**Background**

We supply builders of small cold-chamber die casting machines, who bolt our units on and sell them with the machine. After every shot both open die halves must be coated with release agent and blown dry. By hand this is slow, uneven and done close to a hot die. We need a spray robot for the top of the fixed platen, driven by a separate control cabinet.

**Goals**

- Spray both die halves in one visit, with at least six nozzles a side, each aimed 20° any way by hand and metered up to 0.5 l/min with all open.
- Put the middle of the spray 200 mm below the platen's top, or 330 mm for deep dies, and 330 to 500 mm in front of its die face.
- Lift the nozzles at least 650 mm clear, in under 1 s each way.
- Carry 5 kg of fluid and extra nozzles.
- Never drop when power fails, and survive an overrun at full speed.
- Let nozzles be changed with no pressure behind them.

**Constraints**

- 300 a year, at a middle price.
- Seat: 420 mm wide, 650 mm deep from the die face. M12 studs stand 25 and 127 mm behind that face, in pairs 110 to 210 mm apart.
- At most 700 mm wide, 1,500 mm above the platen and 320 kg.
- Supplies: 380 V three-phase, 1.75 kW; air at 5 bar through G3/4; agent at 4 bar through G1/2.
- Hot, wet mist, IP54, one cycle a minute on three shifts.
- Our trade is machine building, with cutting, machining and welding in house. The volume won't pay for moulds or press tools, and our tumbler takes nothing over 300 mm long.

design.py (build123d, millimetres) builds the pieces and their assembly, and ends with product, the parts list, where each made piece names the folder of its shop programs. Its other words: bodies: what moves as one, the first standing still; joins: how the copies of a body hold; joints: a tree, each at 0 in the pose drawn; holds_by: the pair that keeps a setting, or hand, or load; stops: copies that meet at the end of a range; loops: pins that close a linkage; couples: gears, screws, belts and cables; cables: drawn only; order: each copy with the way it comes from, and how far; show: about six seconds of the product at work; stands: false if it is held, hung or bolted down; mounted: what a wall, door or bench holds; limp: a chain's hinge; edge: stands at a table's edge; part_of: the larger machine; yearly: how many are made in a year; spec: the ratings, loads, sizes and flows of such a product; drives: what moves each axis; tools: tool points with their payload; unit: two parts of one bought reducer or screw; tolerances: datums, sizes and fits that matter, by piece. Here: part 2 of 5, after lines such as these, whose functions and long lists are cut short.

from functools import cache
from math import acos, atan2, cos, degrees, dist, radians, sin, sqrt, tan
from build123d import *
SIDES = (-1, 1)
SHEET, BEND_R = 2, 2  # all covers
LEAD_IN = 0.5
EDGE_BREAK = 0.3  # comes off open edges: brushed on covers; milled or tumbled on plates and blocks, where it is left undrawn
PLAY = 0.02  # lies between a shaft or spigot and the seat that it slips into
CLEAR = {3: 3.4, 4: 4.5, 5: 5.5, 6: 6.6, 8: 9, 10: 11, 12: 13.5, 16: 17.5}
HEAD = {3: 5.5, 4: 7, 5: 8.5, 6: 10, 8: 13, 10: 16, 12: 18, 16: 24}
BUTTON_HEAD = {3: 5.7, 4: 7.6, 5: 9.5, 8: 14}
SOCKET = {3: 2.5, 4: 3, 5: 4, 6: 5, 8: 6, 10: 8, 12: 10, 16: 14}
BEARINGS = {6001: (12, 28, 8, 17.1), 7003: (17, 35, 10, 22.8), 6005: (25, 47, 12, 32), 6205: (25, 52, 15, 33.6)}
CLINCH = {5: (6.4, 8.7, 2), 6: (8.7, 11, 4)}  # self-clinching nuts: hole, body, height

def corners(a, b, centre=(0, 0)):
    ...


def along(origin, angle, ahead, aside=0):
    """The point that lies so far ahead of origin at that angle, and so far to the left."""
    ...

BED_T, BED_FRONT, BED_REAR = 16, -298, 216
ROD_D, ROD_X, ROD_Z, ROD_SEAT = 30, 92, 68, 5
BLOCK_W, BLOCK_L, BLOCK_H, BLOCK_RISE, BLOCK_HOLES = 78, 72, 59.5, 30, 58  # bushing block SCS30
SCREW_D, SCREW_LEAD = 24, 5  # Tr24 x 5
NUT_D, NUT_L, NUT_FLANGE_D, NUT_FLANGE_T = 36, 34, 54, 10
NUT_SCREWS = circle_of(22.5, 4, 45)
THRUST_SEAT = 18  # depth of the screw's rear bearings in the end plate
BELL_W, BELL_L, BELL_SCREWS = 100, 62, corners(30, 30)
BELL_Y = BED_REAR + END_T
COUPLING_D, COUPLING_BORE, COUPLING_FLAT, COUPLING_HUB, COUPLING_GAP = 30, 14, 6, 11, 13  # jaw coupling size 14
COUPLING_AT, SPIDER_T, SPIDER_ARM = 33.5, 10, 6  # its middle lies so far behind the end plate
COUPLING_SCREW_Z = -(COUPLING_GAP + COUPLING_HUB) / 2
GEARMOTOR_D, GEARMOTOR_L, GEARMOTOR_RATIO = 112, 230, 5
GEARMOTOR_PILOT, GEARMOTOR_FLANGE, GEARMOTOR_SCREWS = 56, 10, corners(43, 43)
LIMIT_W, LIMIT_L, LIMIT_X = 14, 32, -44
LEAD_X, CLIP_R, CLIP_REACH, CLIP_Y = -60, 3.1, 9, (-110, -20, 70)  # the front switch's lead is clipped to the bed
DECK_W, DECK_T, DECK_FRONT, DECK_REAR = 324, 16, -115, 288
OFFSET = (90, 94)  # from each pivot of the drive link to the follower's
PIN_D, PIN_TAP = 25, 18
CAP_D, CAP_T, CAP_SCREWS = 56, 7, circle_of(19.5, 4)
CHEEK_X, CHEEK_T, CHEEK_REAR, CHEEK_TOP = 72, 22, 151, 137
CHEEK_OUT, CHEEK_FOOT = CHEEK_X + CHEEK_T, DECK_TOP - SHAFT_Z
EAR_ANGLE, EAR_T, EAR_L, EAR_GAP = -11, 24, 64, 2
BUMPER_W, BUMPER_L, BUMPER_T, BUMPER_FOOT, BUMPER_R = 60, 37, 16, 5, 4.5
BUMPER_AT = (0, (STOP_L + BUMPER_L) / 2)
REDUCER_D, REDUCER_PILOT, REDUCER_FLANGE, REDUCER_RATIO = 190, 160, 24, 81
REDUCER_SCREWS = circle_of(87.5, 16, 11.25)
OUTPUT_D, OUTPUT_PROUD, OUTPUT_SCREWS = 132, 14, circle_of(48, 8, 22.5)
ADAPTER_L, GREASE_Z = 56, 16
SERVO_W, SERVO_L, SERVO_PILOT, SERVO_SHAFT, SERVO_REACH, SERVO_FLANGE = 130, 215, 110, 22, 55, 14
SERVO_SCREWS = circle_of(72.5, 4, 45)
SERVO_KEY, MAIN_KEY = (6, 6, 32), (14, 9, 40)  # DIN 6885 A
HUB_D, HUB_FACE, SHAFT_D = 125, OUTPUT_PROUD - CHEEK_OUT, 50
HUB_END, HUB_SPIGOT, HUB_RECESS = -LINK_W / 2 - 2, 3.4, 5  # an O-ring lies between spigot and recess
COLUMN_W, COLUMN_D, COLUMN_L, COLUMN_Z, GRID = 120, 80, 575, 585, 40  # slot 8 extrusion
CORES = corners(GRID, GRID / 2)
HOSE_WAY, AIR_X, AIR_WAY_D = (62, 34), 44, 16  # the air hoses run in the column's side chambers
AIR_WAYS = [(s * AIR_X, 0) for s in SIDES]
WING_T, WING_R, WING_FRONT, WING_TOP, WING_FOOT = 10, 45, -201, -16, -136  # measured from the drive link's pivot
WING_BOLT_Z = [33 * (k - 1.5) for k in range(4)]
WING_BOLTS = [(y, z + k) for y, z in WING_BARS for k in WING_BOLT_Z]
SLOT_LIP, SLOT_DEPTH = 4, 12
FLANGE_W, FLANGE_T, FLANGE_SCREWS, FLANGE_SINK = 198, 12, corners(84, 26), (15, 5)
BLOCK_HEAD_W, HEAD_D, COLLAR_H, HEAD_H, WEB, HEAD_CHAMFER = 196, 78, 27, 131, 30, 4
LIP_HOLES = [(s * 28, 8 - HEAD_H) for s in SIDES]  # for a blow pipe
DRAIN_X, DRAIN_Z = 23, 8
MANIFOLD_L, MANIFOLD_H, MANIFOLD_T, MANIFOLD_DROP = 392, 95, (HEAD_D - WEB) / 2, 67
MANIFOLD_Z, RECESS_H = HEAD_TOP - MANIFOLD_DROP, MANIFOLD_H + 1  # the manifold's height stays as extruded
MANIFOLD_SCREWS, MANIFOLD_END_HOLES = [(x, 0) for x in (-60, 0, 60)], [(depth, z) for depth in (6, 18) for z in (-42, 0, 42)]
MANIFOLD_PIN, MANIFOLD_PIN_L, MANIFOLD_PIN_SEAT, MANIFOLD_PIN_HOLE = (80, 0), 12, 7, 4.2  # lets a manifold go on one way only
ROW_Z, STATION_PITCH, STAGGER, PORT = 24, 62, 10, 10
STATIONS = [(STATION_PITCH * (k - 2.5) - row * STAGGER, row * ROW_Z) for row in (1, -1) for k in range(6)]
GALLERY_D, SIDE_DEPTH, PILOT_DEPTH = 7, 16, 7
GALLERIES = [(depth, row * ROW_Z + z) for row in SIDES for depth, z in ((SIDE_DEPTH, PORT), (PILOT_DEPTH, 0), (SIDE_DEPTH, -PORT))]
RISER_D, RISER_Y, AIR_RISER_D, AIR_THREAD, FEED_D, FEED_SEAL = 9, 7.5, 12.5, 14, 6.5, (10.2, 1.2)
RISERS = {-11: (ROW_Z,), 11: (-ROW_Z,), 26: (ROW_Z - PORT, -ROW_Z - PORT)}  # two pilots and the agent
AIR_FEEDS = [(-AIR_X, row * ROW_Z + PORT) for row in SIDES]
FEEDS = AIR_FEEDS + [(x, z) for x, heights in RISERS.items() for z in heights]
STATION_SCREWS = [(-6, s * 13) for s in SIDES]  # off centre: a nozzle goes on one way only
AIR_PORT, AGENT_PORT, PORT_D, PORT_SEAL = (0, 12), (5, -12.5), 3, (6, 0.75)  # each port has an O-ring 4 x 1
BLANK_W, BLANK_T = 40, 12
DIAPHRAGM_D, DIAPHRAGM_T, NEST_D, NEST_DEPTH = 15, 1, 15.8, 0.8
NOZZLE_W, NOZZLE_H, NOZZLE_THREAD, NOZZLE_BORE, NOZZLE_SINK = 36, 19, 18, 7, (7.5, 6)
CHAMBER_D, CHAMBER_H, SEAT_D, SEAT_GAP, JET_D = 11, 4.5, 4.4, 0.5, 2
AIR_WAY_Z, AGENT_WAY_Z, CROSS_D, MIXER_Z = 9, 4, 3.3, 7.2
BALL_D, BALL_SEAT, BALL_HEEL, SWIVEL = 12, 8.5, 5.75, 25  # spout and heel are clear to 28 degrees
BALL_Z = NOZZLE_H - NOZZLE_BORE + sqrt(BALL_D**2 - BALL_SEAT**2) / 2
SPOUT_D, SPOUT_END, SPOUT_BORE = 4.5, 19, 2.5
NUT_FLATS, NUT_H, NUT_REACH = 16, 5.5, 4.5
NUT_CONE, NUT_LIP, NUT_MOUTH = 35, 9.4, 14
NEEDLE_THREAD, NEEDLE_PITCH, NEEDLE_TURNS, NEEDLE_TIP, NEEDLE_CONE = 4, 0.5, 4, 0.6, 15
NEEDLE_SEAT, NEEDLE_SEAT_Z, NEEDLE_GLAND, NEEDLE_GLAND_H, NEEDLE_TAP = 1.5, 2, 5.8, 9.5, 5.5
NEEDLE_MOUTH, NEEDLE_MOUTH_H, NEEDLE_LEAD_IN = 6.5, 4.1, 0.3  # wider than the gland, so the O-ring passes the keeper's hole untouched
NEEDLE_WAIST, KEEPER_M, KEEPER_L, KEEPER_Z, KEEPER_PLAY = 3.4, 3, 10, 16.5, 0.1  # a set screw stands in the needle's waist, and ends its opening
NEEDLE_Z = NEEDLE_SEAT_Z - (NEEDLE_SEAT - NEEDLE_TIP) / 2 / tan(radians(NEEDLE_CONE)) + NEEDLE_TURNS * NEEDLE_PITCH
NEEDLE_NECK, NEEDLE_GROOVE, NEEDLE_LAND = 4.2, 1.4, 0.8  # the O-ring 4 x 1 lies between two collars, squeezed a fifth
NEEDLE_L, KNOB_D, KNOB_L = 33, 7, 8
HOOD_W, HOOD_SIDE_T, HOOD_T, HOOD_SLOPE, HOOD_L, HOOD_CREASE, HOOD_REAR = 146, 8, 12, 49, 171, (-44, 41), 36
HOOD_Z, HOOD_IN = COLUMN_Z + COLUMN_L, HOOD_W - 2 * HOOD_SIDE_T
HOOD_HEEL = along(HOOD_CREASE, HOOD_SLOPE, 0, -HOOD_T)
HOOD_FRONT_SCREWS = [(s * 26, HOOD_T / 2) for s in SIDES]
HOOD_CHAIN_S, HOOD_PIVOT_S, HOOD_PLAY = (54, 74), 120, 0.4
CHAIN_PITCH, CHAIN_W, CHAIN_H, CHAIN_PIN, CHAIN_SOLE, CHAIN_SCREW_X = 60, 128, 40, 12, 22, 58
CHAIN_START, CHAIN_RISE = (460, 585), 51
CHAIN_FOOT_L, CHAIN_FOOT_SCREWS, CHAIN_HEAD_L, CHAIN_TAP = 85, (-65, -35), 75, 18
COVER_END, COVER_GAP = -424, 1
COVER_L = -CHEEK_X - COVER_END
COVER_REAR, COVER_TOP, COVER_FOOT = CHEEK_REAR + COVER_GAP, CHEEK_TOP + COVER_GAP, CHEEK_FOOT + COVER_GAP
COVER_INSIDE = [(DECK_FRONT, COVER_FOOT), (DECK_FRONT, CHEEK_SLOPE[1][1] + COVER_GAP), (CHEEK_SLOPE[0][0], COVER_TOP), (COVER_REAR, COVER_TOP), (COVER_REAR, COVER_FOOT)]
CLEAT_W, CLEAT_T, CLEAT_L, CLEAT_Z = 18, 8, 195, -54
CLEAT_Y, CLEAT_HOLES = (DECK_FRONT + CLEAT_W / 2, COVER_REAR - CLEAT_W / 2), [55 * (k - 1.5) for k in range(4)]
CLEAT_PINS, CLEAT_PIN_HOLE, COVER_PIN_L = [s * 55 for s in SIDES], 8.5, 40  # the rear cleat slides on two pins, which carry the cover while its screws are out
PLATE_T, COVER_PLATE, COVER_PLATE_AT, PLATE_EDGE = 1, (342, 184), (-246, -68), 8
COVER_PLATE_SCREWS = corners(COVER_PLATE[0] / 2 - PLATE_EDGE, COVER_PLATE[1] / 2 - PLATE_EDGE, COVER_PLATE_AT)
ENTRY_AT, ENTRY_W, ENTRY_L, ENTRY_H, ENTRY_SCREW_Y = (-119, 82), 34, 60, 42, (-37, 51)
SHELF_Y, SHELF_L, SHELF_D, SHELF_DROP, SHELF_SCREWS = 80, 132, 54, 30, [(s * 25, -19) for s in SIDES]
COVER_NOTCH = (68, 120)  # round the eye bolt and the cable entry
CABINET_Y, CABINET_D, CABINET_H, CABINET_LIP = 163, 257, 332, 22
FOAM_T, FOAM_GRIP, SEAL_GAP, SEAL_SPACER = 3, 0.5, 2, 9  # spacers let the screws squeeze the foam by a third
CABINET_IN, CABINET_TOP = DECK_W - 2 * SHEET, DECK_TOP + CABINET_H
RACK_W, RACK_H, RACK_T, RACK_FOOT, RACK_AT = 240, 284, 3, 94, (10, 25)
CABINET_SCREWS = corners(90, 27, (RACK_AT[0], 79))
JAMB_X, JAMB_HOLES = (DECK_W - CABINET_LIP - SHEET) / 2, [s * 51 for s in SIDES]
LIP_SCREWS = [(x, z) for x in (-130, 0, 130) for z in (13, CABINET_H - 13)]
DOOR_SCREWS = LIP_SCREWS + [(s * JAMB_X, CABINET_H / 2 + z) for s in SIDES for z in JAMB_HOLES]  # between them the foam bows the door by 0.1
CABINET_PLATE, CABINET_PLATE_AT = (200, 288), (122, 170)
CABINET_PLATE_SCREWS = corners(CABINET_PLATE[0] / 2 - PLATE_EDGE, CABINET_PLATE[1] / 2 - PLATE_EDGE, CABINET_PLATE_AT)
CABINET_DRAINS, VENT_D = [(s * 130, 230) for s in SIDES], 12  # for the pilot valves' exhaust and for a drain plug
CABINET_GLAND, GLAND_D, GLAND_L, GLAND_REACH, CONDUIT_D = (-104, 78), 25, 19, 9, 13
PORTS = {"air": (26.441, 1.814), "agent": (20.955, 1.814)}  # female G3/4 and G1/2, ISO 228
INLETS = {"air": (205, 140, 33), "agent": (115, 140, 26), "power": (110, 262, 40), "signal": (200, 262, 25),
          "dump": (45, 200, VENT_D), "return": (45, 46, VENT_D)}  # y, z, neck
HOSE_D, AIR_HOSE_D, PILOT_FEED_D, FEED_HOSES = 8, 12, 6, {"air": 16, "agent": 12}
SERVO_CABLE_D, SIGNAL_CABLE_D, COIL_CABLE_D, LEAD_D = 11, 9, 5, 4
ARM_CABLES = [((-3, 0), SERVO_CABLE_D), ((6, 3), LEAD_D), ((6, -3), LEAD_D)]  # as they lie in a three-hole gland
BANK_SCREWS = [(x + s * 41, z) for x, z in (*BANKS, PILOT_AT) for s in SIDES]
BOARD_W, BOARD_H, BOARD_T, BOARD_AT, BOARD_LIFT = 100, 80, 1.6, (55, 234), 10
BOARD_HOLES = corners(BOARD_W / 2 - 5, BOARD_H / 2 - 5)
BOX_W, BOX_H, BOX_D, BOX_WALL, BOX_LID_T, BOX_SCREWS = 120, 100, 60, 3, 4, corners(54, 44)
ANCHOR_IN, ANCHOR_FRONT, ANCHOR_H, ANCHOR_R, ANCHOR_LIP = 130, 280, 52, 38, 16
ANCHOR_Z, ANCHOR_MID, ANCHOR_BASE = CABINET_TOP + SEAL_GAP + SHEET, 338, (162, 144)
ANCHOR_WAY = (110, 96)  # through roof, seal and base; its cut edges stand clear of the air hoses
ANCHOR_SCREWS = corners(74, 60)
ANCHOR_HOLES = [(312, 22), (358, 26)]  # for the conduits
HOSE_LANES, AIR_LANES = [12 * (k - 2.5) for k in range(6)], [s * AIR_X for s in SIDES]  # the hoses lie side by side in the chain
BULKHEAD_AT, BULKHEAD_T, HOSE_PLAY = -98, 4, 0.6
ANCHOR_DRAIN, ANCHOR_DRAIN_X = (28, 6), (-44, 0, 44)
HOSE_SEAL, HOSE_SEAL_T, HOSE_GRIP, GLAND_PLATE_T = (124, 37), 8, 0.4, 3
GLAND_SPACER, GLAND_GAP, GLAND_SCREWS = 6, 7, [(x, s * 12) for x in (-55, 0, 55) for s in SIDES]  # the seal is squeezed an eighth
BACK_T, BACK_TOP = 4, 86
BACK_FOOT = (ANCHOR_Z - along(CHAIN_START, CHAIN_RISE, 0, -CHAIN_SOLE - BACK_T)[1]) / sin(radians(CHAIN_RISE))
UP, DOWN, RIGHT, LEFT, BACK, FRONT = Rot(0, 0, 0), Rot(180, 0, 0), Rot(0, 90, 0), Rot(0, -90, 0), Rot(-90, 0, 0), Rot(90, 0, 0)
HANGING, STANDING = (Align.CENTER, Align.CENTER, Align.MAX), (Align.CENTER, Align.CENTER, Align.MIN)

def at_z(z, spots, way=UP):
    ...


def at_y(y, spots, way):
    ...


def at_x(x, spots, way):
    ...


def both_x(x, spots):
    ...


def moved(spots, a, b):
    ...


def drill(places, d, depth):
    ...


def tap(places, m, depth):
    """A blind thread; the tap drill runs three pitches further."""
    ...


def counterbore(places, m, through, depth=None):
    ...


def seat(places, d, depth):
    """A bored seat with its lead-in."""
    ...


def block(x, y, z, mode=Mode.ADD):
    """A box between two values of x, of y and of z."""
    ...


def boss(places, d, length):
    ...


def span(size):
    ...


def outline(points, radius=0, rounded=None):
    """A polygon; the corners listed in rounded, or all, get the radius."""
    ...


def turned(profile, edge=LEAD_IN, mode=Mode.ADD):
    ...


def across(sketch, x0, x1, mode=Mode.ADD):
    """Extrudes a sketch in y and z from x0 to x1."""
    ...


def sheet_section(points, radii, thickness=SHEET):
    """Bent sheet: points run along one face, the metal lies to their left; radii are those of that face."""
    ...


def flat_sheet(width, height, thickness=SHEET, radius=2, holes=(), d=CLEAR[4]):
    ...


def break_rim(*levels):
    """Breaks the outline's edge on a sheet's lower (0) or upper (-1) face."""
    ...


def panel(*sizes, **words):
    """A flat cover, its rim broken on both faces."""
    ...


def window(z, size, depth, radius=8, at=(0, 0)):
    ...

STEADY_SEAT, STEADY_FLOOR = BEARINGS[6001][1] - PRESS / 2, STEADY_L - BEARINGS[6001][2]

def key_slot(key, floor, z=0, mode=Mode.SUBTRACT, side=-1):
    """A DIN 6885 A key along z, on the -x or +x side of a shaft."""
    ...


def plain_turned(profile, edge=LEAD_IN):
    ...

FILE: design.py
# ---------------------------------------------------------------- column and hood
def make_column_cheek():
    """Lies flat, the drive link's pivot at its origin."""
    slope = degrees(atan2(OFFSET[1], OFFSET[0]))
    edge = lambda aside, z: along((0, 0), slope, (z - aside * cos(radians(slope))) / sin(radians(slope)), aside)
    heel, throat = edge(-WING_R, WING_FOOT), edge(WING_R, WING_TOP)
    with BuildPart() as part:
        with BuildSketch():
            add(outline([(WING_FRONT, WING_TOP), (WING_FRONT, WING_FOOT), heel, along(OFFSET, slope, 0, -WING_R), along(OFFSET, slope, 0, WING_R), throat], 35, [heel, throat]))
            with Locations(OFFSET):
                Circle(WING_R)
        extrude(amount=WING_T)
        seat(at_z(WING_T, [(0, 0), OFFSET]) + at_z(0, [(0, 0), OFFSET], DOWN), PIN_D, WING_T)
        drill(at_z(WING_T, CAP_SCREWS + moved(CAP_SCREWS, *OFFSET)), 6, WING_T)
        drill(at_z(WING_T, WING_BOLTS), CLEAR[6], WING_T)
    return part.part


def column_section():
    half_slot = [(4.1, 1), (4.1, -SLOT_LIP), (8, -SLOT_LIP), (8, -8.5), (4.5, -SLOT_DEPTH)]
    slot = outline(half_slot + [(-x, y) for x, y in reversed(half_slot)])
    with BuildSketch() as sketch:
        RectangleRounded(COLUMN_W, COLUMN_D, 3)
        with Locations(*[Pos(k * GRID, s * COLUMN_D / 2) * Rot(0, 0, 90 - 90 * s) for k in (-1, 0, 1) for s in SIDES],
                       *[Pos(s * COLUMN_W / 2, k * GRID / 2) * Rot(0, 0, -90 * s) for k in SIDES for s in SIDES]):
            add(slot, mode=Mode.SUBTRACT)
        RectangleRounded(64, 50, 3, mode=Mode.SUBTRACT)  # the hoses' way
        RectangleRounded(COLUMN_W - 6, 18, 2, mode=Mode.SUBTRACT)
        with Locations(*[(s * GRID / 2, 0) for s in SIDES]):
            RectangleRounded(18, COLUMN_D - 6, 2, mode=Mode.SUBTRACT)
        with Locations(*CORES):
            Circle(3.4, mode=Mode.SUBTRACT)
        with Locations(*corners(COLUMN_W / 2 - 6, COLUMN_D / 2 - 6)):
            Circle(3, mode=Mode.SUBTRACT)
    return sketch.sketch


def make_column():
    with BuildPart() as part:
        extrude(column_section(), COLUMN_L)
        drill(at_z(COLUMN_L, CORES) + at_z(0, CORES, DOWN), 8, 24)
    return part.part


def make_hood_base():
    with BuildPart() as part:
        block(span(HOOD_IN - HOOD_PLAY), (HOOD_HEEL[0], HOOD_REAR), (0, HOOD_T))
        window(HOOD_T, HOSE_WAY, HOOD_T)
        drill(at_z(HOOD_T, AIR_WAYS), AIR_WAY_D, HOOD_T)
        drill(at_z(HOOD_T, CORES), CLEAR[8], HOOD_T)
        tap(at_y(HOOD_HEEL[0], HOOD_FRONT_SCREWS, FRONT) + both_x((HOOD_IN - HOOD_PLAY) / 2, [(0, HOOD_T / 2)]), 5, 11)  # at the sides the drill runs out into the air ways
    return part.part


HOOD_FRONT_SECTION = [(HOOD_CREASE[0], 0), (HOOD_HEEL[0], 0), HOOD_HEEL, HOOD_CREASE]


def make_hood_front():
    with BuildPart() as part:
        across(outline(HOOD_FRONT_SECTION), *span(HOOD_W))
        drill(at_y(HOOD_CREASE[0], HOOD_FRONT_SCREWS, FRONT), CLEAR[5], HOOD_T)
    return part.part


def make_hood_side():
    top = along(HOOD_HEEL, HOOD_SLOPE, 73)
    with BuildPart() as part:
        extrude(outline([(HOOD_HEEL[0], 0), (HOOD_REAR, 0), (HOOD_REAR, 27), (51, 43), (top[0], 62), top, HOOD_HEEL], 8, [(top[0], 62)]), HOOD_SIDE_T, dir=(0, 0, 1))
        drill(at_z(HOOD_SIDE_T, [(0, HOOD_T / 2)]), CLEAR[5], HOOD_SIDE_T)
    return part.part


HOOD_CHAIN_SCREWS = [(s * CHAIN_SCREW_X, y) for s in SIDES for y in HOOD_CHAIN_S]


def make_hood_lid():
    with BuildPart() as part:
        block(span(HOOD_W), (0, HOOD_L), (-HOOD_T, 0))
        drill(at_z(0, HOOD_CHAIN_SCREWS), CLEAR[6], HOOD_T)
    return part.part


# ---------------------------------------------------------------- spray head
def make_head_flange():
    with BuildPart() as part:
        Box(FLANGE_W, COLUMN_D, FLANGE_T, align=STANDING)
        chamfer(part.edges().filter_by(Axis.Z), HEAD_CHAMFER)
        window(FLANGE_T, HOSE_WAY, FLANGE_T, 6)
        drill(at_z(FLANGE_T, AIR_WAYS), AIR_WAY_D, FLANGE_T)
        drill(at_z(FLANGE_T, CORES + FLANGE_SCREWS), CLEAR[8], FLANGE_T)
        drill(at_z(FLANGE_T, FLANGE_SCREWS), *FLANGE_SINK)
    return part.part


DRAINS = at_y(-HEAD_D / 2, [(DRAIN_X, DRAIN_Z)], FRONT) + both_x(BLOCK_HEAD_W / 2, [(0, DRAIN_Z)])


def make_head_collar():
    """Surrounds the hose fittings; with a plug taken out, a leaking fitting shows."""
    with BuildPart() as part:
        Box(BLOCK_HEAD_W, HEAD_D, COLLAR_H, align=STANDING)
        chamfer(part.edges().filter_by(Axis.Z), HEAD_CHAMFER)
        window(COLLAR_H, (150, 56), COLLAR_H)
        drill(at_z(COLLAR_H, FLANGE_SCREWS), CLEAR[8], COLLAR_H)
        drill(DRAINS, 8, 24)
    return part.part


FACES = [Rot(0, 0, 0), Rot(0, 0, 180)]  # toward the moving and the fixed die half


def on_web(spots):
    return [face * place for face in FACES for place in at_y(-WEB / 2, moved(spots, 0, -MANIFOLD_DROP), FRONT)]


def make_head_block():
    """Hangs from its top face; eight risers feed the two manifolds."""
    with BuildPart() as part:
        Box(BLOCK_HEAD_W, HEAD_D, HEAD_H, align=HANGING)
        for s in SIDES:
            block(span(BLOCK_HEAD_W), (s * WEB / 2, s * HEAD_D / 2), [z - MANIFOLD_DROP for z in span(RECESS_H)], Mode.SUBTRACT)
        drill(at_z(0, FLANGE_SCREWS), 8, MANIFOLD_DROP)
        drill(at_y(-WEB / 2, moved(MANIFOLD_SCREWS, 0, -MANIFOLD_DROP), FRONT), 6, WEB)
        tap(both_x(BLOCK_HEAD_W / 2, LIP_HOLES), 6, 10)
        for x, heights in RISERS.items():
            mouths = [face * Pos(x, -RISER_Y, 0) for face in FACES]
            drill(mouths, RISER_D, MANIFOLD_DROP - min(heights) + 4)
            drill(mouths, 10, 10)  # M10 x 1
        drill(at_z(0, AIR_WAYS), AIR_RISER_D, MANIFOLD_DROP - AIR_FEEDS[0][1] + FEED_D)
        drill(at_z(0, AIR_WAYS), AIR_THREAD, 13)  # M14 x 1.5
        drill(on_web(AIR_FEEDS), FEED_D, WEB / 2)
        drill(on_web(FEEDS), FEED_D, WEB / 2 - RISER_Y)
        drill(on_web([MANIFOLD_PIN]), 4, MANIFOLD_PIN_SEAT + 1)
    return part.part


def manifold_section(stock=0):
    """The extrusion comes with stock on both sealing faces."""
    with BuildSketch() as sketch:
        with Locations((MANIFOLD_T / 2, 0)):
            Rectangle(MANIFOLD_T + 2 * stock, MANIFOLD_H)
        if stock:
            fillet(sketch.vertices(), stock / 2)
        with Locations(*GALLERIES):
            Circle(GALLERY_D / 2, mode=Mode.SUBTRACT)
    return sketch.sketch


def make_manifold():
    """An extrusion with an air, a pilot and an agent gallery for each row; its nozzle face lies at y = 0."""
    on_face = lambda spots: at_y(0, [p for station in STATIONS for p in moved(spots, *station)], FRONT)
    with BuildPart() as part:
        across(manifold_section(), *span(MANIFOLD_L))
        drill(both_x(MANIFOLD_L / 2, GALLERIES), 8, 10)  # M8 x 1
        tap(both_x(MANIFOLD_L / 2, MANIFOLD_END_HOLES), 4, 6)
        counterbore(at_y(0, MANIFOLD_SCREWS, FRONT), 6, MANIFOLD_T)
        tap(on_face(STATION_SCREWS), 4, 8.5)
        drill(on_face([AIR_PORT, AGENT_PORT]), PORT_D, SIDE_DEPTH)
        drill(on_face([(0, 0)]), PORT_D, PILOT_DEPTH)
        drill(on_face([(0, 0)]), CHAMBER_D, NEST_DEPTH + 1)  # room for the diaphragm to lift
        drill(on_face([(0, 0)]), NEST_D, NEST_DEPTH)
        drill(on_face([AIR_PORT, AGENT_PORT]), *PORT_SEAL)
        for x, z in FEEDS:
            drill(at_y(MANIFOLD_T, [(x, z)], BACK), FEED_D, MANIFOLD_T - (PILOT_DEPTH if abs(z) == ROW_Z else SIDE_DEPTH))
        drill(at_y(MANIFOLD_T, FEEDS, BACK), *FEED_SEAL)  # O-rings 7 x 1.5
        drill(at_y(MANIFOLD_T, [MANIFOLD_PIN], BACK), MANIFOLD_PIN_HOLE, MANIFOLD_PIN_L - MANIFOLD_PIN_SEAT + 1)
    return part.part


def make_diaphragm():
    """Is clamped by its rim round the pilot chamber; pilot air presses its middle on the agent's seat."""
    with BuildPart() as part:
        Cylinder(DIAPHRAGM_D / 2, DIAPHRAGM_T, align=STANDING)
    return part.part


NOZZLE_FLOOR = NOZZLE_H - NOZZLE_BORE
CROSS_HOLES = at_y(NOZZLE_W / 2, [(AIR_PORT[0], AIR_WAY_Z), (AGENT_PORT[0], AGENT_WAY_Z)], BACK)


def make_nozzle_body():
    """Air and agent pass by plugged cross holes, so the face that clamps the diaphragm is unbroken."""
    top, needle = [Pos(0, 0, NOZZLE_H)], at_z(NOZZLE_H, [AGENT_PORT])
    with BuildPart() as part:
        Box(NOZZLE_W, NOZZLE_W, NOZZLE_H, align=STANDING)
        chamfer(part.edges().filter_by(Axis.Z), 1)
        drill(at_z(NOZZLE_H, STATION_SCREWS), CLEAR[4], NOZZLE_H)
        drill(at_z(NOZZLE_H, STATION_SCREWS), *NOZZLE_SINK)
        drill(top, NOZZLE_THREAD, NOZZLE_BORE - 1.7)  # M18 x 1
        drill(top, NOZZLE_THREAD - 1, NOZZLE_BORE)
        drill(top, BALL_SEAT, NOZZLE_H - MIXER_Z)  # mixing chamber; its rim is the ball's seat
        with BuildSketch():  # agent chamber round the diaphragm's seat
            Circle(CHAMBER_D / 2)
            Circle(SEAT_D / 2, mode=Mode.SUBTRACT)
        extrude(amount=CHAMBER_H, mode=Mode.SUBTRACT)
        drill([DOWN], CHAMBER_D, SEAT_GAP)
        drill(at_z(0, [(0, 0), AIR_PORT], DOWN), JET_D, AIR_WAY_Z)
        drill(needle, NEEDLE_MOUTH, NEEDLE_MOUTH_H)
        drill(needle, NEEDLE_GLAND, NEEDLE_GLAND_H)
        with Locations((*AGENT_PORT, NOZZLE_H - NEEDLE_MOUTH_H)):  # lead-in for the O-ring
            Cone(NEEDLE_GLAND / 2, NEEDLE_GLAND / 2 + NEEDLE_LEAD_IN, NEEDLE_LEAD_IN / tan(radians(30)), align=HANGING, mode=Mode.SUBTRACT)
        drill(at_x(NOZZLE_W / 2, [(AGENT_PORT[1], KEEPER_Z)], RIGHT), KEEPER_M, NOZZLE_W / 2 - AGENT_PORT[0])
        drill(needle, NEEDLE_THREAD, NEEDLE_GLAND_H + NEEDLE_TAP)  # M4 x 0.5
        drill(needle, NEEDLE_THREAD - NEEDLE_PITCH, NOZZLE_H - NEEDLE_SEAT_Z)
        drill(needle, NEEDLE_SEAT, NOZZLE_H)
        drill(CROSS_HOLES, 4, 5)  # M4
        drill(CROSS_HOLES[:1], CROSS_D, NOZZLE_W / 2 - 3)
        drill(CROSS_HOLES[1:], CROSS_D, NOZZLE_W / 2 - AGENT_PORT[1])
    return part.part


def on_nut_cone(d):
    """A corner of the cone that touches the ball."""
    return d, BALL_Z - NOZZLE_H + BALL_D / 2 / sin(radians(NUT_CONE)) - d / 2 / tan(radians(NUT_CONE))


NUT_PROFILE = [(BALL_D + 1, -NUT_REACH), (NOZZLE_THREAD - 1.4, -NUT_REACH), (NOZZLE_THREAD, 0.7 - NUT_REACH), (NOZZLE_THREAD, NUT_H - 1), (NUT_FLATS - 0.2, NUT_H), (NUT_MOUTH, NUT_H),
               on_nut_cone(NUT_LIP), on_nut_cone(BALL_D + 1)]


def make_nozzle_nut():
    """Clamps the ball on its seat, and is flared for the spout; z = 0 is the body's face."""
    with BuildPart() as part:
        turned(NUT_PROFILE, 0)
        with BuildSketch(Plane.XY.offset(LEAD_IN)):
            Circle(NOZZLE_THREAD)
            RegularPolygon(NUT_FLATS / 2, 6, major_radius=False, mode=Mode.SUBTRACT)
        extrude(amount=NUT_H, mode=Mode.SUBTRACT)
    return part.part


def ball_section():
    r, heel = BALL_D / 2, -BALL_HEEL
    with BuildSketch() as sketch:
        with BuildLine():
            neck = (SPOUT_D / 2, sqrt(r * r - SPOUT_D**2 / 4))
            rim = (sqrt(r * r - heel * heel), heel)
            ThreePointArc(rim, (r, 0), neck)
            Polyline(neck, (SPOUT_D / 2, SPOUT_END - 2), (SPOUT_D / 2 - 0.5, SPOUT_END), (SPOUT_BORE / 2, SPOUT_END), (SPOUT_BORE / 2, heel), rim)
        make_face()
    return sketch.sketch


def make_nozzle_ball():
    with BuildPart() as part:
        revolve(Plane.XZ * ball_section(), Axis.Z)
    return part.part


# Along the needle, from its tip: the thread, its relief, the O-ring's groove and the keeper's waist
NEEDLE_STEM, NEEDLE_SHANK, RELIEF_D, RELIEF_L = 2.2, NEEDLE_GLAND - 0.1, 3.2, 1
WAIST_AT, WAIST_L = round(KEEPER_Z - KEEPER_M / 2 - NEEDLE_Z, 1), KEEPER_M + NEEDLE_TURNS * NEEDLE_PITCH + 0.5
GROOVE_AT = WAIST_AT - NEEDLE_LAND - NEEDLE_GROOVE
NEEDLE_SCREW = (3.3, GROOVE_AT - NEEDLE_LAND - RELIEF_L)
NEEDLE_GROOVES = [(RELIEF_D, NEEDLE_SCREW[1], RELIEF_L), (NEEDLE_NECK, GROOVE_AT, NEEDLE_GROOVE), (NEEDLE_WAIST, WAIST_AT, WAIST_L)]
NEEDLE_PROFILE = [(0, 0), (NEEDLE_TIP, 0), (NEEDLE_STEM, (NEEDLE_STEM - NEEDLE_TIP) / 2 / tan(radians(NEEDLE_CONE))), (NEEDLE_STEM, NEEDLE_SCREW[0]),
                  (NEEDLE_THREAD, NEEDLE_SCREW[0] + 0.9), (NEEDLE_THREAD, GROOVE_AT - NEEDLE_LAND), (NEEDLE_SHANK, GROOVE_AT - NEEDLE_LAND),
                  (NEEDLE_SHANK, NEEDLE_L - KNOB_L), (KNOB_D, NEEDLE_L - KNOB_L + 0.6), (KNOB_D, NEEDLE_L), (0, NEEDLE_L)]


def make_nozzle_needle():
    """Meters the agent; its O-ring seals it and keeps the setting. Right open, its upper collar meets the keeper. Its knob is knurled."""
    with BuildPart() as part:
        turned(NEEDLE_PROFILE)
        for d, z, width in NEEDLE_GROOVES:
            turned(stepped((KNOB_D, width), bore=d, z=z), 0, Mode.SUBTRACT)
    return part.part


def make_blank():
    with BuildPart() as part:
        Box(BLANK_W, NOZZLE_W + 2, BLANK_T, align=STANDING)
        counterbore(at_z(BLANK_T, STATION_SCREWS), 4, BLANK_T, 3)
    return part.part


# ---------------------------------------------------------------- motor cover, cabinet and chain anchor
COVER_WAY = (ENTRY_W - 8, ENTRY_L - 8)
SHELF_INSIDE = [(SHEET, -SHELF_DROP), (SHEET, -SHEET), (SHELF_D, -SHEET)]


def make_entry_shelf():
    """Carries the cable entry on the drive cheek, so the cover comes off with the drive wired; its x runs along the slide."""
    entry = (ENTRY_AT[1] - SHELF_Y, -ENTRY_AT[0] - CHEEK_OUT)
    with BuildPart() as part:
        across(sheet_section(SHELF_INSIDE, BEND_R), *span(SHELF_L))
        window(0, COVER_WAY[::-1], SHEET, 4, entry)
        drill(at_z(0, [(entry[0] + x, entry[1]) for x in ENTRY_SCREW_Y]), CLEAR[4], SHEET)
        drill(at_y(SHEET, SHELF_SCREWS, BACK), CLEAR[5], SHEET)
    return part.part


def make_motor_cover():
    """Front, slope, top and back in one; it laps over the drive cheek and the shelf."""
    room = Plane.YZ * outline(COVER_INSIDE, BEND_R, COVER_INSIDE[1:4])
    with BuildPart() as part:
        across(sheet_section(COVER_INSIDE, BEND_R), COVER_END, -CHEEK_X)
        window(COVER_TOP + SHEET, (2 * COVER_NOTCH[0], COVER_NOTCH[1]), SHEET, 4, (-CHEEK_X, SHELF_Y))
        skin = part.edges().filter_by(lambda edge: room.distance_to((0, edge.center().Y, edge.center().Z)) > SHEET - 0.01)
        chamfer(skin.filter_by(lambda edge: edge.length < COVER_L - 1) + skin.group_by(Axis.Z)[0], EDGE_BREAK)
        drill(at_y(DECK_FRONT - SHEET, COVER_PLATE_SCREWS, FRONT), CLEAR[4], SHEET)
    return part.part


def make_cover_end():
    with BuildPart() as part:
        extrude(outline(COVER_INSIDE[::-1], BEND_R, COVER_INSIDE[1:4]), SHEET, dir=(0, 0, 1))
        break_rim(0)
    return part.part


COVER_FLOOR_L = -CHEEK_OUT - COVER_END - SHEET


def make_cover_floor():
    """Its slots let the servo's heat out."""
    with BuildPart() as part:
        with BuildSketch():
            Rectangle(COVER_FLOOR_L, COVER_REAR - DECK_FRONT)
            with Locations((-50, 0)), GridLocations(20, 110, 8, 2):
                SlotOverall(80, 6, rotation=90, mode=Mode.SUBTRACT)
        extrude(amount=SHEET)
        chamfer(part.edges().group_by(Axis.Z)[0], EDGE_BREAK)
    return part.part


def make_cover_cleat():
    with BuildPart() as part:
        Box(CLEAT_W, CLEAT_L, CLEAT_T, align=STANDING)
        drill(at_z(CLEAT_T, [(0, y) for y in CLEAT_HOLES]), 6, CLEAT_T)
        drill(at_z(CLEAT_T, [(0, y) for y in CLEAT_PINS]), CLEAT_PIN_HOLE, CLEAT_T)
    return part.part


def nameplate(size):
    return panel(*size, PLATE_T, 3, corners(size[0] / 2 - PLATE_EDGE, size[1] / 2 - PLATE_EDGE))


def make_cover_nameplate():
    return nameplate(COVER_PLATE)


def make_cabinet_nameplate():
    return nameplate(CABINET_PLATE)


CABINET_INSIDE = [(CABINET_D - SHEET, CABINET_LIP), (CABINET_D - SHEET, SHEET), (SHEET, SHEET), (SHEET, CABINET_H - SHEET),
                  (CABINET_D - SHEET, CABINET_H - SHEET), (CABINET_D - SHEET, CABINET_H - CABINET_LIP)]

def make_cabinet_shell():
    """Floor, front and top, with a lip above and below for the door."""
    with BuildPart() as part:
        across(sheet_section(CABINET_INSIDE, BEND_R), *span(CABINET_IN))
        drill(at_z(SHEET, CABINET_SCREWS), CLEAR[6], SHEET)
        drill(at_z(SHEET, CABINET_DRAINS), VENT_D + 0.2, SHEET)
        drill(at_z(CABINET_H, [CABINET_GLAND]), GLAND_D + 0.2, SHEET)
        drill(at_z(CABINET_H, moved(ANCHOR_SCREWS, 0, ANCHOR_MID - CABINET_Y)) + at_y(CABINET_D, LIP_SCREWS, BACK), CLINCH[5][0], SHEET)
        window(CABINET_H, ANCHOR_WAY, SHEET, at=(0, ANCHOR_MID - CABINET_Y))
    return part.part


def cabinet_side():
    square = [(0, 0), (CABINET_D, 0), (CABINET_D, CABINET_H), (0, CABINET_H)]
    extrude(outline(square, BEND_R + SHEET), SHEET, dir=(0, 0, 1))


def make_cabinet_left_side():
    with BuildPart() as part:
        cabinet_side()
        break_rim(0)
        for y, z, neck in INLETS.values():
            drill([Pos(y, z, SHEET)], neck + 0.5, SHEET)
    return part.part


def make_cabinet_right_side():
    with BuildPart() as part:
        cabinet_side()
        break_rim(-1)
        drill(at_z(SHEET, CABINET_PLATE_SCREWS), CLEAR[4], SHEET)
    return part.part


def make_door_jamb():
    """Completes the door's rim between the shell's lips."""
    with BuildPart() as part:
        Box(CABINET_LIP - SHEET, CABINET_H - 2 * CABINET_LIP, SHEET, align=STANDING)
        drill(at_z(SHEET, [(0, y) for y in JAMB_HOLES]), CLINCH[5][0], SHEET)
    return part.part


DOOR_HOLES = moved(DOOR_SCREWS, 0, -CABINET_H / 2)


def make_cabinet_door():
    return panel(DECK_W, CABINET_H, radius=4, holes=DOOR_HOLES, d=CLEAR[5])


DOOR_SEAL, DOOR_WAY, FOAM_R = (DECK_W - 4, CABINET_H - 8), (DECK_W - 2 * CABINET_LIP, CABINET_H - 2 * CABINET_LIP), 4


def make_door_seal():
    with BuildPart() as part:
        add(flat_sheet(*DOOR_SEAL, FOAM_T, FOAM_R, DOOR_HOLES, SEAL_SPACER - FOAM_GRIP))
        window(FOAM_T, DOOR_WAY, FOAM_T, FOAM_R)
    return part.part


RACK_INSIDE = [(RACK_FOOT, RACK_T), (RACK_T, RACK_T), (RACK_T, RACK_H)]
BOX_FEET, RACK_FEET = moved(BOX_SCREWS, *BOARD_AT), moved(CABINET_SCREWS, -RACK_AT[0], -RACK_AT[1])


def make_valve_rack():
    with BuildPart() as part:
        across(sheet_section(RACK_INSIDE, RACK_T, RACK_T), *span(RACK_W))
        drill(at_z(RACK_T, RACK_FEET), CLINCH[6][0], RACK_T)
        drill(at_y(0, BANK_SCREWS, FRONT), CLINCH[5][0], RACK_T)
        drill(at_y(0, BOX_FEET, FRONT), CLEAR[4], RACK_T)
    return part.part


def make_valve_board():
    """Its lamps are for service, and are read with the door off, through the lid of its box."""
    return flat_sheet(BOARD_W, BOARD_H, BOARD_T, 2, BOARD_HOLES, 3.2)


def make_anchor_base():
    with BuildPart() as part:
        add(flat_sheet(*ANCHOR_BASE, radius=4, holes=ANCHOR_SCREWS, d=CLEAR[5]))
        window(SHEET, ANCHOR_WAY, SHEET)
    return part.part


ANCHOR_SEAL = (ANCHOR_BASE[0] + 2, ANCHOR_BASE[1])


def make_anchor_seal():
    """A frame of closed-cell foam between anchor and roof."""
    with BuildPart() as part:
        add(flat_sheet(*ANCHOR_SEAL, FOAM_T, FOAM_R, ANCHOR_SCREWS, SEAL_SPACER - FOAM_GRIP))
        window(FOAM_T, ANCHOR_WAY, FOAM_T, FOAM_R)
    return part.part


def hose_holes(thickness, play):
    for lanes, d in (HOSE_LANES, HOSE_D), (AIR_LANES, AIR_HOSE_D):
        drill(at_z(thickness, [(x, 0) for x in lanes]), d + play, thickness)


BULKHEAD_TOP = (ANCHOR_Z + ANCHOR_H - SHEET - along(CHAIN_START, CHAIN_RISE, BULKHEAD_AT)[1]) / cos(radians(CHAIN_RISE))


def make_anchor_bulkhead():
    """Is seal-welded to hood, sides and back; its upper face is the wet one."""
    with BuildPart() as part:
        block(span(ANCHOR_IN), (-BULKHEAD_TOP, CHAIN_SOLE), (0, BULKHEAD_T))
        hose_holes(BULKHEAD_T, HOSE_PLAY)
        drill(at_z(BULKHEAD_T, GLAND_SCREWS), 4, BULKHEAD_T)
    return part.part


def make_hose_seal():
    """Solid rubber; squeezed between bulkhead and gland plate, it closes on the hoses and holds them."""
    with BuildPart() as part:
        add(flat_sheet(*HOSE_SEAL, HOSE_SEAL_T, FOAM_R, GLAND_SCREWS, GLAND_SPACER - HOSE_GRIP))
        hose_holes(HOSE_SEAL_T, -HOSE_GRIP)
    return part.part


def make_gland_plate():
    with BuildPart() as part:
        add(flat_sheet(*HOSE_SEAL, GLAND_PLATE_T, FOAM_R, GLAND_SCREWS))
        hose_holes(GLAND_PLATE_T, HOSE_PLAY)
    return part.part


def on_chain_line(aside, z):
    """Where a line beside the chain's lower run has the height z over the anchor's base."""
    y0, z0 = along(CHAIN_START, CHAIN_RISE, 0, aside)
    return y0 + (ANCHOR_Z + z - z0) / tan(radians(CHAIN_RISE)), z


ANCHOR_THROAT = on_chain_line(CHAIN_H / 2 + 1, ANCHOR_H - SHEET)
ANCHOR_INSIDE = [(ANCHOR_FRONT + SHEET, 0), (ANCHOR_FRONT + SHEET, ANCHOR_H - SHEET), ANCHOR_THROAT, along(ANCHOR_THROAT, CHAIN_RISE, ANCHOR_LIP)]
ANCHOR_RADII = [ANCHOR_R - SHEET, BEND_R + SHEET]


def make_anchor_hood():
    with BuildPart() as part:
        across(sheet_section(ANCHOR_INSIDE, ANCHOR_RADII), *span(ANCHOR_IN))
    return part.part


def anchor_side():
    rear = [on_chain_line(-CHAIN_SOLE - BACK_T, z) for z in (0, ANCHOR_H)]
    extrude(outline([(ANCHOR_FRONT, 0), *rear, (ANCHOR_FRONT, ANCHOR_H)], ANCHOR_R, [(ANCHOR_FRONT, ANCHOR_H)]), SHEET, dir=(0, 0, 1))


def make_anchor_right_side():
    with BuildPart() as part:
        anchor_side()
    return part.part


def make_anchor_left_side():
    with BuildPart() as part:
        anchor_side()
        drill(at_z(SHEET, ANCHOR_HOLES), GLAND_D + 0.2, SHEET)
    return part.part


FOOT_LINK_SCREWS = [(s * CHAIN_SCREW_X, y) for s in SIDES for y in CHAIN_FOOT_SCREWS]


def make_anchor_back():
    with BuildPart() as part:
        block(span(ANCHOR_IN), (BACK_FOOT, BACK_TOP), (0, BACK_T))
        drill(at_z(BACK_T, FOOT_LINK_SCREWS), CLEAR[6], BACK_T)
        with BuildSketch():  # drains at the bulkhead's foot
            with Locations(*[(x, BULKHEAD_AT + ANCHOR_DRAIN[1] / 2) for x in ANCHOR_DRAIN_X]):
                SlotOverall(*ANCHOR_DRAIN)
        extrude(amount=BACK_T, mode=Mode.SUBTRACT)
    return part.part


# ---------------------------------------------------------------- bought parts
def hexagon(across_flats, z, height, mode=Mode.ADD):
    with BuildSketch(Plane.XY.offset(z)) as sketch:
        RegularPolygon(across_flats / 2, 6, major_radius=False)
    extrude(sketch.sketch, height, mode=mode)


def stepped(*steps, bore=0, z=0):
    """A profile from (diameter, length) steps, upward from z."""
    outer = []
    for d, length in steps:
        outer += [(d, z), (d, z + length)]
        z += length
    return [(bore, outer[0][1]), *outer, (bore, z)]


@cache
def make_screw(standard, m, length):
    shank = [(0, -length), (m - min(1.2, m / 4), -length), (m, min(0.6, m / 8) - length)]
    rim = BUTTON_HEAD.get(m)
    head, top = {"ISO4762": ([(m, 0), (HEAD[m], 0), (HEAD[m], 0.9 * m), (HEAD[m] - 0.2 * m, m)], m),
                 "ISO7380": ([(m, 0), (rim, 0), (rim, 0.08 * m), (1.5 * m, 0.36 * m), (0.8 * m, 0.55 * m)], 0.55 * m),
                 "ISO4026": ([(m, 0)], 0), "ROD": ([(m, 0)], 0)}[standard]
    with BuildPart() as part:
        turned([*shank, *head, (0, top)], 0)
        if standard != "ROD":
            hexagon(SOCKET[m] if standard == "ISO4762" else 0.55 * m, top, -(0.55 if standard == "ISO4762" else 0.35) * m, Mode.SUBTRACT)
    return part.part


@cache
def make_nut(m, across_flats, height):
    with BuildPart() as part:
        hexagon(across_flats, 0, height)
        drill([Pos(0, 0, height)], m, height)
    return part.part


@cache
def make_ring(bore, outside, height):
    return plain_turned(stepped((outside, height), bore=bore), 0)


@cache
def make_bearing_ring(number, outer):
    bore, outside, width, inner = BEARINGS[number]
    return plain_turned(stepped((outside, width), bore=inner + 0.6) if outer else stepped((inner, width), bore=bore), 0.3)


@cache
def make_o_ring(bore, cord):
    with BuildPart() as part:
        Torus((bore + cord) / 2, cord / 2)
    return part.part


@cache
def make_clinch_nut(m):
    hole, body, height = CLINCH[m]
    return plain_turned(stepped((hole, 0.9), (body, height), bore=m, z=-0.9), 0)


def make_key(key):
    with BuildPart() as part:
        key_slot(key, 0, mode=Mode.ADD)
    return part.part


def make_bushing_block():
    half = [(BLOCK_W / 2, BLOCK_RISE), (BLOCK_W / 2, 6), (25, -8), (25, BLOCK_RISE - BLOCK_H + 8), (17, BLOCK_RISE - BLOCK_H)]
    with BuildPart() as part:
        extrude(Plane.XZ * outline(half + [(-x, z) for x, z in reversed(half)]), BLOCK_L / 2, both=True)
        drill(at_y(BLOCK_L / 2, [(0, 0)], BACK), ROD_D + 0.04, BLOCK_L)
        drill(at_z(BLOCK_RISE, corners(BLOCK_HOLES / 2, BLOCK_HOLES / 2)), 8, 16)
    return part.part


THRUST_Y = BELL_Y - THRUST_SEAT
LOCKNUT_Y, LOCKNUT_H = THRUST_Y + 2 * BEARINGS[7003][2], 6.5
SCREW_FRONT, SCREW_REAR = BED_FRONT + STEADY_FLOOR, BELL_Y + COUPLING_AT - COUPLING_GAP / 2


def make_lead_screw():
    """Along z, which lies on the slide's y; sold with its ends machined. Its front journal floats in the bearing."""
    with BuildPart() as part:
        turned(stepped((BEARINGS[6001][0], BEARINGS[6001][2] + 1), (16, 3), (SCREW_D, THRUST_Y - SCREW_FRONT - 20), (22, 8),
                       (BEARINGS[7003][0], LOCKNUT_Y + 8 - THRUST_Y), (COUPLING_BORE, SCREW_REAR - LOCKNUT_Y - 8), z=SCREW_FRONT))
        block(span(COUPLING_BORE), (-COUPLING_BORE, -COUPLING_FLAT), (SCREW_REAR - COUPLING_HUB, SCREW_REAR), Mode.SUBTRACT)
    return part.part


def make_lead_nut():
    with BuildPart() as part:
        turned(stepped((NUT_FLANGE_D, NUT_FLANGE_T), (NUT_D - PLAY, NUT_L), bore=SCREW_D + 0.1, z=-NUT_FLANGE_T))
        drill(at_z(0, NUT_SCREWS), CLEAR[5], NUT_FLANGE_T)
    return part.part


def make_locknut():
    with BuildPart() as part:
        turned([(17, 0), (22, 0), (28, 2), (28, 5), (24, 5), (24, LOCKNUT_H), (17, LOCKNUT_H)], 0)
        with PolarLocations(14, 4):
            Box(4, 4, 12, mode=Mode.SUBTRACT)
    return part.part


def make_coupling():
    """One of its two hubs; z = 0 is the spider's middle."""
    with BuildPart() as part:
        boss([Pos(0, 0, -COUPLING_GAP / 2) * DOWN], COUPLING_D, COUPLING_HUB)
        with BuildSketch(Plane.XY.offset(-COUPLING_GAP / 2)):
            with Locations(*[(s * (COUPLING_D + SPIDER_ARM) / 2,) * 2 for s in SIDES]):
                Rectangle(COUPLING_D, COUPLING_D)
            Circle(COUPLING_D / 2, mode=Mode.INTERSECT)
        extrude(amount=(COUPLING_GAP + SPIDER_T) / 2)
        drill([Pos(0, 0, SPIDER_T)], COUPLING_BORE + PLAY, 2 * COUPLING_D)
        drill(at_y(-COUPLING_D / 2, [(0, COUPLING_SCREW_Z)], FRONT), 4, COUPLING_D / 2)
    return part.part


def make_coupling_spider():
    with BuildPart() as part:
        with BuildSketch():
            Rectangle(COUPLING_D, SPIDER_ARM)
            Rectangle(SPIDER_ARM, COUPLING_D)
            Circle(COUPLING_BORE / 2 - 1)
            Circle(COUPLING_D / 2, mode=Mode.INTERSECT)
        extrude(amount=SPIDER_T / 2, both=True)
    return part.part


TERMINAL_BOX = ((-110, -40), (-28, 32), (34, 134))
SLIDE_SOCKET = (-85, 2, TERMINAL_BOX[2][1])


def make_gearmotor():
    with BuildPart() as part:
        turned([(0, -3), (GEARMOTOR_PILOT - PLAY, -3), (GEARMOTOR_PILOT - PLAY, 0), (BELL_W - 2, 0), (BELL_W - 2, 66), (GEARMOTOR_D, 66), (GEARMOTOR_D, 74), (102, 74), (102, 170),
                (GEARMOTOR_D, 170), (GEARMOTOR_D, GEARMOTOR_L - 16), (GEARMOTOR_D - 8, GEARMOTOR_L - 5), (GEARMOTOR_D - 26, GEARMOTOR_L), (0, GEARMOTOR_L)], 0)
        block(span(BELL_W), span(BELL_W), (0, GEARMOTOR_FLANGE))
        with Locations((0, 0, 122)), PolarLocations(52.5, 20):
            Box(6, 3, 96)
        block(*TERMINAL_BOX)
        block((TERMINAL_BOX[0][0] + 3, -57), *[(low + 8, high - 8) for low, high in TERMINAL_BOX[1:]], Mode.SUBTRACT)
        drill([Pos(*SLIDE_SOCKET)], GLAND_D, 8)
        drill([Pos(0, 0, 40.2)], COUPLING_BORE + 0.1, 44)
        drill(at_z(GEARMOTOR_FLANGE, GEARMOTOR_SCREWS), CLEAR[6], GEARMOTOR_FLANGE)
    return part.part


def make_gearmotor_shaft():
    end = COUPLING_AT + COUPLING_GAP / 2 - BELL_L
    with BuildPart() as part:
        turned(stepped((COUPLING_BORE, 40 - end), z=end))
        block(span(COUPLING_BORE), (-COUPLING_BORE, -COUPLING_FLAT), (end, end + COUPLING_HUB), Mode.SUBTRACT)
    return part.part


def make_limit_switch():
    with BuildPart() as part:
        Box(LIMIT_W, LIMIT_L, LIMIT_W, align=STANDING)
        drill(at_z(LIMIT_W, [(0, s * 10) for s in SIDES]), CLEAR[3], LIMIT_W)
    return part.part


def make_lead_clip():
    with BuildPart() as part:
        boss([Pos(0, -4, CLIP_R) * BACK], 2 * CLIP_R, 8)
        block((0, CLIP_REACH + 4), span(8), (0, 1))
        drill([Pos(0, 4, CLIP_R) * BACK], LEAD_D + 0.1, 8)
        drill([Pos(CLIP_REACH, 0, 1)], CLEAR[3], 1)
    return part.part


def make_arm_switch():
    """z = 0 is the face that its locknut bears on."""
    return plain_turned(stepped((12, CHEEK_T + 20), (8, 8), z=-CHEEK_T))


def make_bumper():
    """Stands off the cheek, so it can bulge both ways; its origin is the stop block's."""
    with BuildPart() as part:
        with Locations((*BUMPER_AT, EAR_GAP)):
            Box(BUMPER_W, BUMPER_L, BUMPER_T, align=STANDING)
        fillet(part.edges().filter_by(Axis.Z).group_by(Axis.Y)[0], BUMPER_R)
    return part.part


REDUCER_BACK, GEAR_D, GEAR_ENDS = -REDUCER_FLANGE - 22, 34, (-REDUCER_FLANGE - ADAPTER_L + 12, -8)
SHAFT_TIP = SERVO_REACH - REDUCER_FLANGE - ADAPTER_L


def make_reducer_case():
    """z = 0 is the flange's face on the cheek."""
    with BuildPart() as part:
        turned([(OUTPUT_D + 0.1, REDUCER_BACK), (REDUCER_PILOT, REDUCER_BACK), (REDUCER_PILOT, -REDUCER_FLANGE), (REDUCER_D, -REDUCER_FLANGE), (REDUCER_D, 0),
                (REDUCER_PILOT, 0), (REDUCER_PILOT, 9), (OUTPUT_D + 0.1, 9)])
        drill(at_z(0, REDUCER_SCREWS), CLEAR[8], REDUCER_FLANGE)
    return part.part


def make_reducer_output():
    with BuildPart() as part:
        turned([(GEAR_D + 1, REDUCER_BACK), (OUTPUT_D, REDUCER_BACK), (OUTPUT_D, OUTPUT_PROUD), (SHAFT_D, OUTPUT_PROUD), (SHAFT_D, OUTPUT_PROUD - HUB_RECESS), (GEAR_D + 1, OUTPUT_PROUD - HUB_RECESS)])
        drill(at_z(OUTPUT_PROUD, OUTPUT_SCREWS), 10, 21)
    return part.part


def make_input_gear():
    with BuildPart() as part:
        turned([(SERVO_SHAFT + PLAY, GEAR_ENDS[0]), (GEAR_D, GEAR_ENDS[0]), (GEAR_D, GEAR_ENDS[1]), (CLEAR[6], GEAR_ENDS[1]), (CLEAR[6], SHAFT_TIP), (SERVO_SHAFT + PLAY, SHAFT_TIP)])
        block((-SERVO_SHAFT / 2 - 2.8, 0), span(SERVO_KEY[0]), (GEAR_ENDS[0], SHAFT_TIP), Mode.SUBTRACT)
    return part.part


SERVO_KEY_FLOOR, SERVO_KEY_Z, SERVO_PLUG_Z = SERVO_SHAFT / 2 - 3.5, 35, -150


def make_servo_motor():
    """z = 0 is its flange; its plug lies toward -x."""
    with BuildPart() as part:
        with BuildSketch():
            RectangleRounded(SERVO_W, SERVO_W, 6)
        extrude(amount=-SERVO_FLANGE)
        with BuildSketch(Plane.XY.offset(-SERVO_FLANGE)):
            RectangleRounded(SERVO_W - 4, SERVO_W - 4, 4)
            with Locations(*corners(SERVO_W / 2 - 4, SERVO_W / 2 - 4)):
                Circle(24, mode=Mode.SUBTRACT)
        extrude(amount=SERVO_FLANGE + 40 - SERVO_L)
        boss([Pos(0, 0, -SERVO_L)], 100, 40)
        boss([Pos()], SERVO_PILOT, 5)
        block((-SERVO_W / 2 - 26, -SERVO_W / 2 + 4), span(30), (SERVO_PLUG_Z - 18, SERVO_PLUG_Z + 18))
        drill(at_z(0, SERVO_SCREWS), CLEAR[8], SERVO_FLANGE)
        drill([Pos(0, 0, 5)], SERVO_SHAFT + 0.1, 65.2)
    return part.part


def make_servo_shaft():
    with BuildPart() as part:
        turned(stepped((SERVO_SHAFT, 60 + SERVO_REACH), z=-60))
        key_slot(SERVO_KEY, SERVO_KEY_FLOOR, SERVO_KEY_Z)
        drill([Pos(0, 0, SERVO_REACH)], 6, 16)
    return part.part


def make_eye_bolt():
    with BuildPart() as part:
        turned([(0, -13), (8, -13), (8, 0), (20, 0), (20, 3), (13, 8), (0, 8)], 0)
        with Locations(Pos(0, 0, 20) * FRONT):
            Torus(14, 4)
    return part.part


def make_nut_bar():
    """A sprung ball in its back bears on the slot's floor, and keeps it where it is put."""
    with BuildPart() as part:
        block((-5, 0), span(13), span(WING_TOP - WING_FOOT))
        block((0, 2), span(7.8), span(WING_TOP - WING_FOOT))
        drill(at_x(2, [(0, z) for z in WING_BOLT_Z], RIGHT), 6, 7)
        with Locations((SLOT_LIP - SLOT_DEPTH + 3.5, 0, 0)):
            Sphere(3.5)
    return part.part


def make_gallery_plug():
    with BuildPart() as part:
        turned(stepped((8, 7), (10.5, 4), z=-7))
        hexagon(4, 4, -3, Mode.SUBTRACT)
    return part.part


def make_hose_fitting(thread, hose, reach, height):
    with BuildPart() as part:
        turned(stepped((thread, reach), (1.6 * hose, height), bore=0.75 * hose, z=-reach))
        drill([Pos(0, 0, height)], hose + 0.1, height - 3)
    return part.part


def grip(place, cables, depth):
    """The holes of a gland's insert, closed on its cables."""
    for spot, d in cables:
        drill([place * Pos(*spot)], d + 0.1, depth)


def make_gland(m, *cables):
    """z = 0 is the wall's outside."""
    with BuildPart() as part:
        turned([(0, -GLAND_REACH), (m, -GLAND_REACH), (m, 0), (m + 2, 0), (m + 2, 14), (m - 2, GLAND_L), (0, GLAND_L)], 0)
        hexagon(m + 4, 0, 4)
        hexagon(m + 4, 7, 7)
        grip(Pos(0, 0, GLAND_L), cables, GLAND_L + GLAND_REACH)
    return part.part


ENTRY_MOUTH = Pos(0, ENTRY_L / 2 + 14, ENTRY_H - 16) * BACK * Rot(0, 0, 180)


def make_cable_entry():
    with BuildPart() as part:
        block(span(ENTRY_W), span(ENTRY_L), (0, ENTRY_H))
        fillet(part.edges().filter_by(Axis.X).group_by(Axis.Z)[-1].sort_by(Axis.Y)[0], 24)
        block(span(ENTRY_W), (ENTRY_SCREW_Y[0] - 6, ENTRY_SCREW_Y[1] + 6), (0, 3))
        boss([Pos(0, ENTRY_L / 2, ENTRY_H - 16) * BACK], 30, 14)
        boss(both_x(ENTRY_W / 2, [(s * 18, 12) for s in SIDES]), 5, 5)  # latch pegs
        with BuildSketch(Plane.YZ):
            add(outline([(-COVER_WAY[1] / 2, 0), (COVER_WAY[1] / 2, 0), (COVER_WAY[1] / 2, ENTRY_H - 3), (-COVER_WAY[1] / 2, ENTRY_H - 3)], 21, [(-COVER_WAY[1] / 2, ENTRY_H - 3)]))
        extrude(amount=COVER_WAY[0] / 2, both=True, mode=Mode.SUBTRACT)
        grip(ENTRY_MOUTH, ARM_CABLES, 20)
        drill(at_z(3, [(0, y) for y in ENTRY_SCREW_Y]), CLEAR[4], 3)
    return part.part


REGULATOR_W = {"air": 70, "agent": 60}


def make_regulator(fluid):
    """Filter regulator that hangs outside the cabinet by its outlet, which points to +x; knob and bowl are free to the hand."""
    body = REGULATOR_W[fluid]
    with BuildPart() as part:
        block((-body, 0), span(body), span(50))
        boss([RIGHT], INLETS[fluid][2], 16)
        boss([Pos(-body / 2, 0, -25) * DOWN], body - 10, 1.5 * body)
        boss([Pos(-body / 2, 0, 25)], 0.6 * body, 0.8 * body)
        drill([Pos(-body, 0, 0) * LEFT], PORTS[fluid][0], 14)
        drill([Pos(16, 0, 0) * RIGHT], FEED_HOSES[fluid] + 0.1, body + 16)
    return part.part


DUMP_W, GAUGE_D = 40, 38


def make_dump_valve():
    """Hangs beside the regulators, with its lockable knob on top, its gauge outward and its silencer below."""
    with BuildPart() as part:
        block((-DUMP_W, 0), span(DUMP_W), span(DUMP_W + 4))
        boss([RIGHT], VENT_D, 16)
        boss([Pos(-DUMP_W, 0, 0) * LEFT], GAUGE_D, 18)
        boss([Pos(-DUMP_W / 2, 0, 0)], 28, 46)
        boss([Pos(-DUMP_W / 2, 0, 0) * DOWN], 14, 50)
        drill([Pos(16, 0, 0) * RIGHT], PILOT_FEED_D + 0.1, 30)
    return part.part


def make_agent_return():
    """Bulkhead union for the cell's return line; z = 0 is the wall's outside."""
    with BuildPart() as part:
        hexagon(17, 0, -5)
        boss([Pos(0, 0, -16)], VENT_D, 32)
        drill([Pos(0, 0, 16)], PILOT_FEED_D + 0.1, 32)
    return part.part


BACKSHELL_L = 42
BACKSHELL_CABLES = {"power": [((0, 3), SERVO_CABLE_D), ((0, -8), LEAD_D)], "signal": [((0, 0), SIGNAL_CABLE_D)]}


def make_backshell(name):
    """Screws on a socket's neck in place of a locknut, and seals its terminals off from the valves."""
    neck = INLETS[name][2]
    with BuildPart() as part:
        turned(stepped((neck + 8, BACKSHELL_L - 10), (neck - 8, 10)))
        drill([DOWN], neck, 16)
        drill([DOWN], neck - 4, BACKSHELL_L - 13)
        grip(Pos(0, 0, BACKSHELL_L), BACKSHELL_CABLES[name], 13)
    return part.part
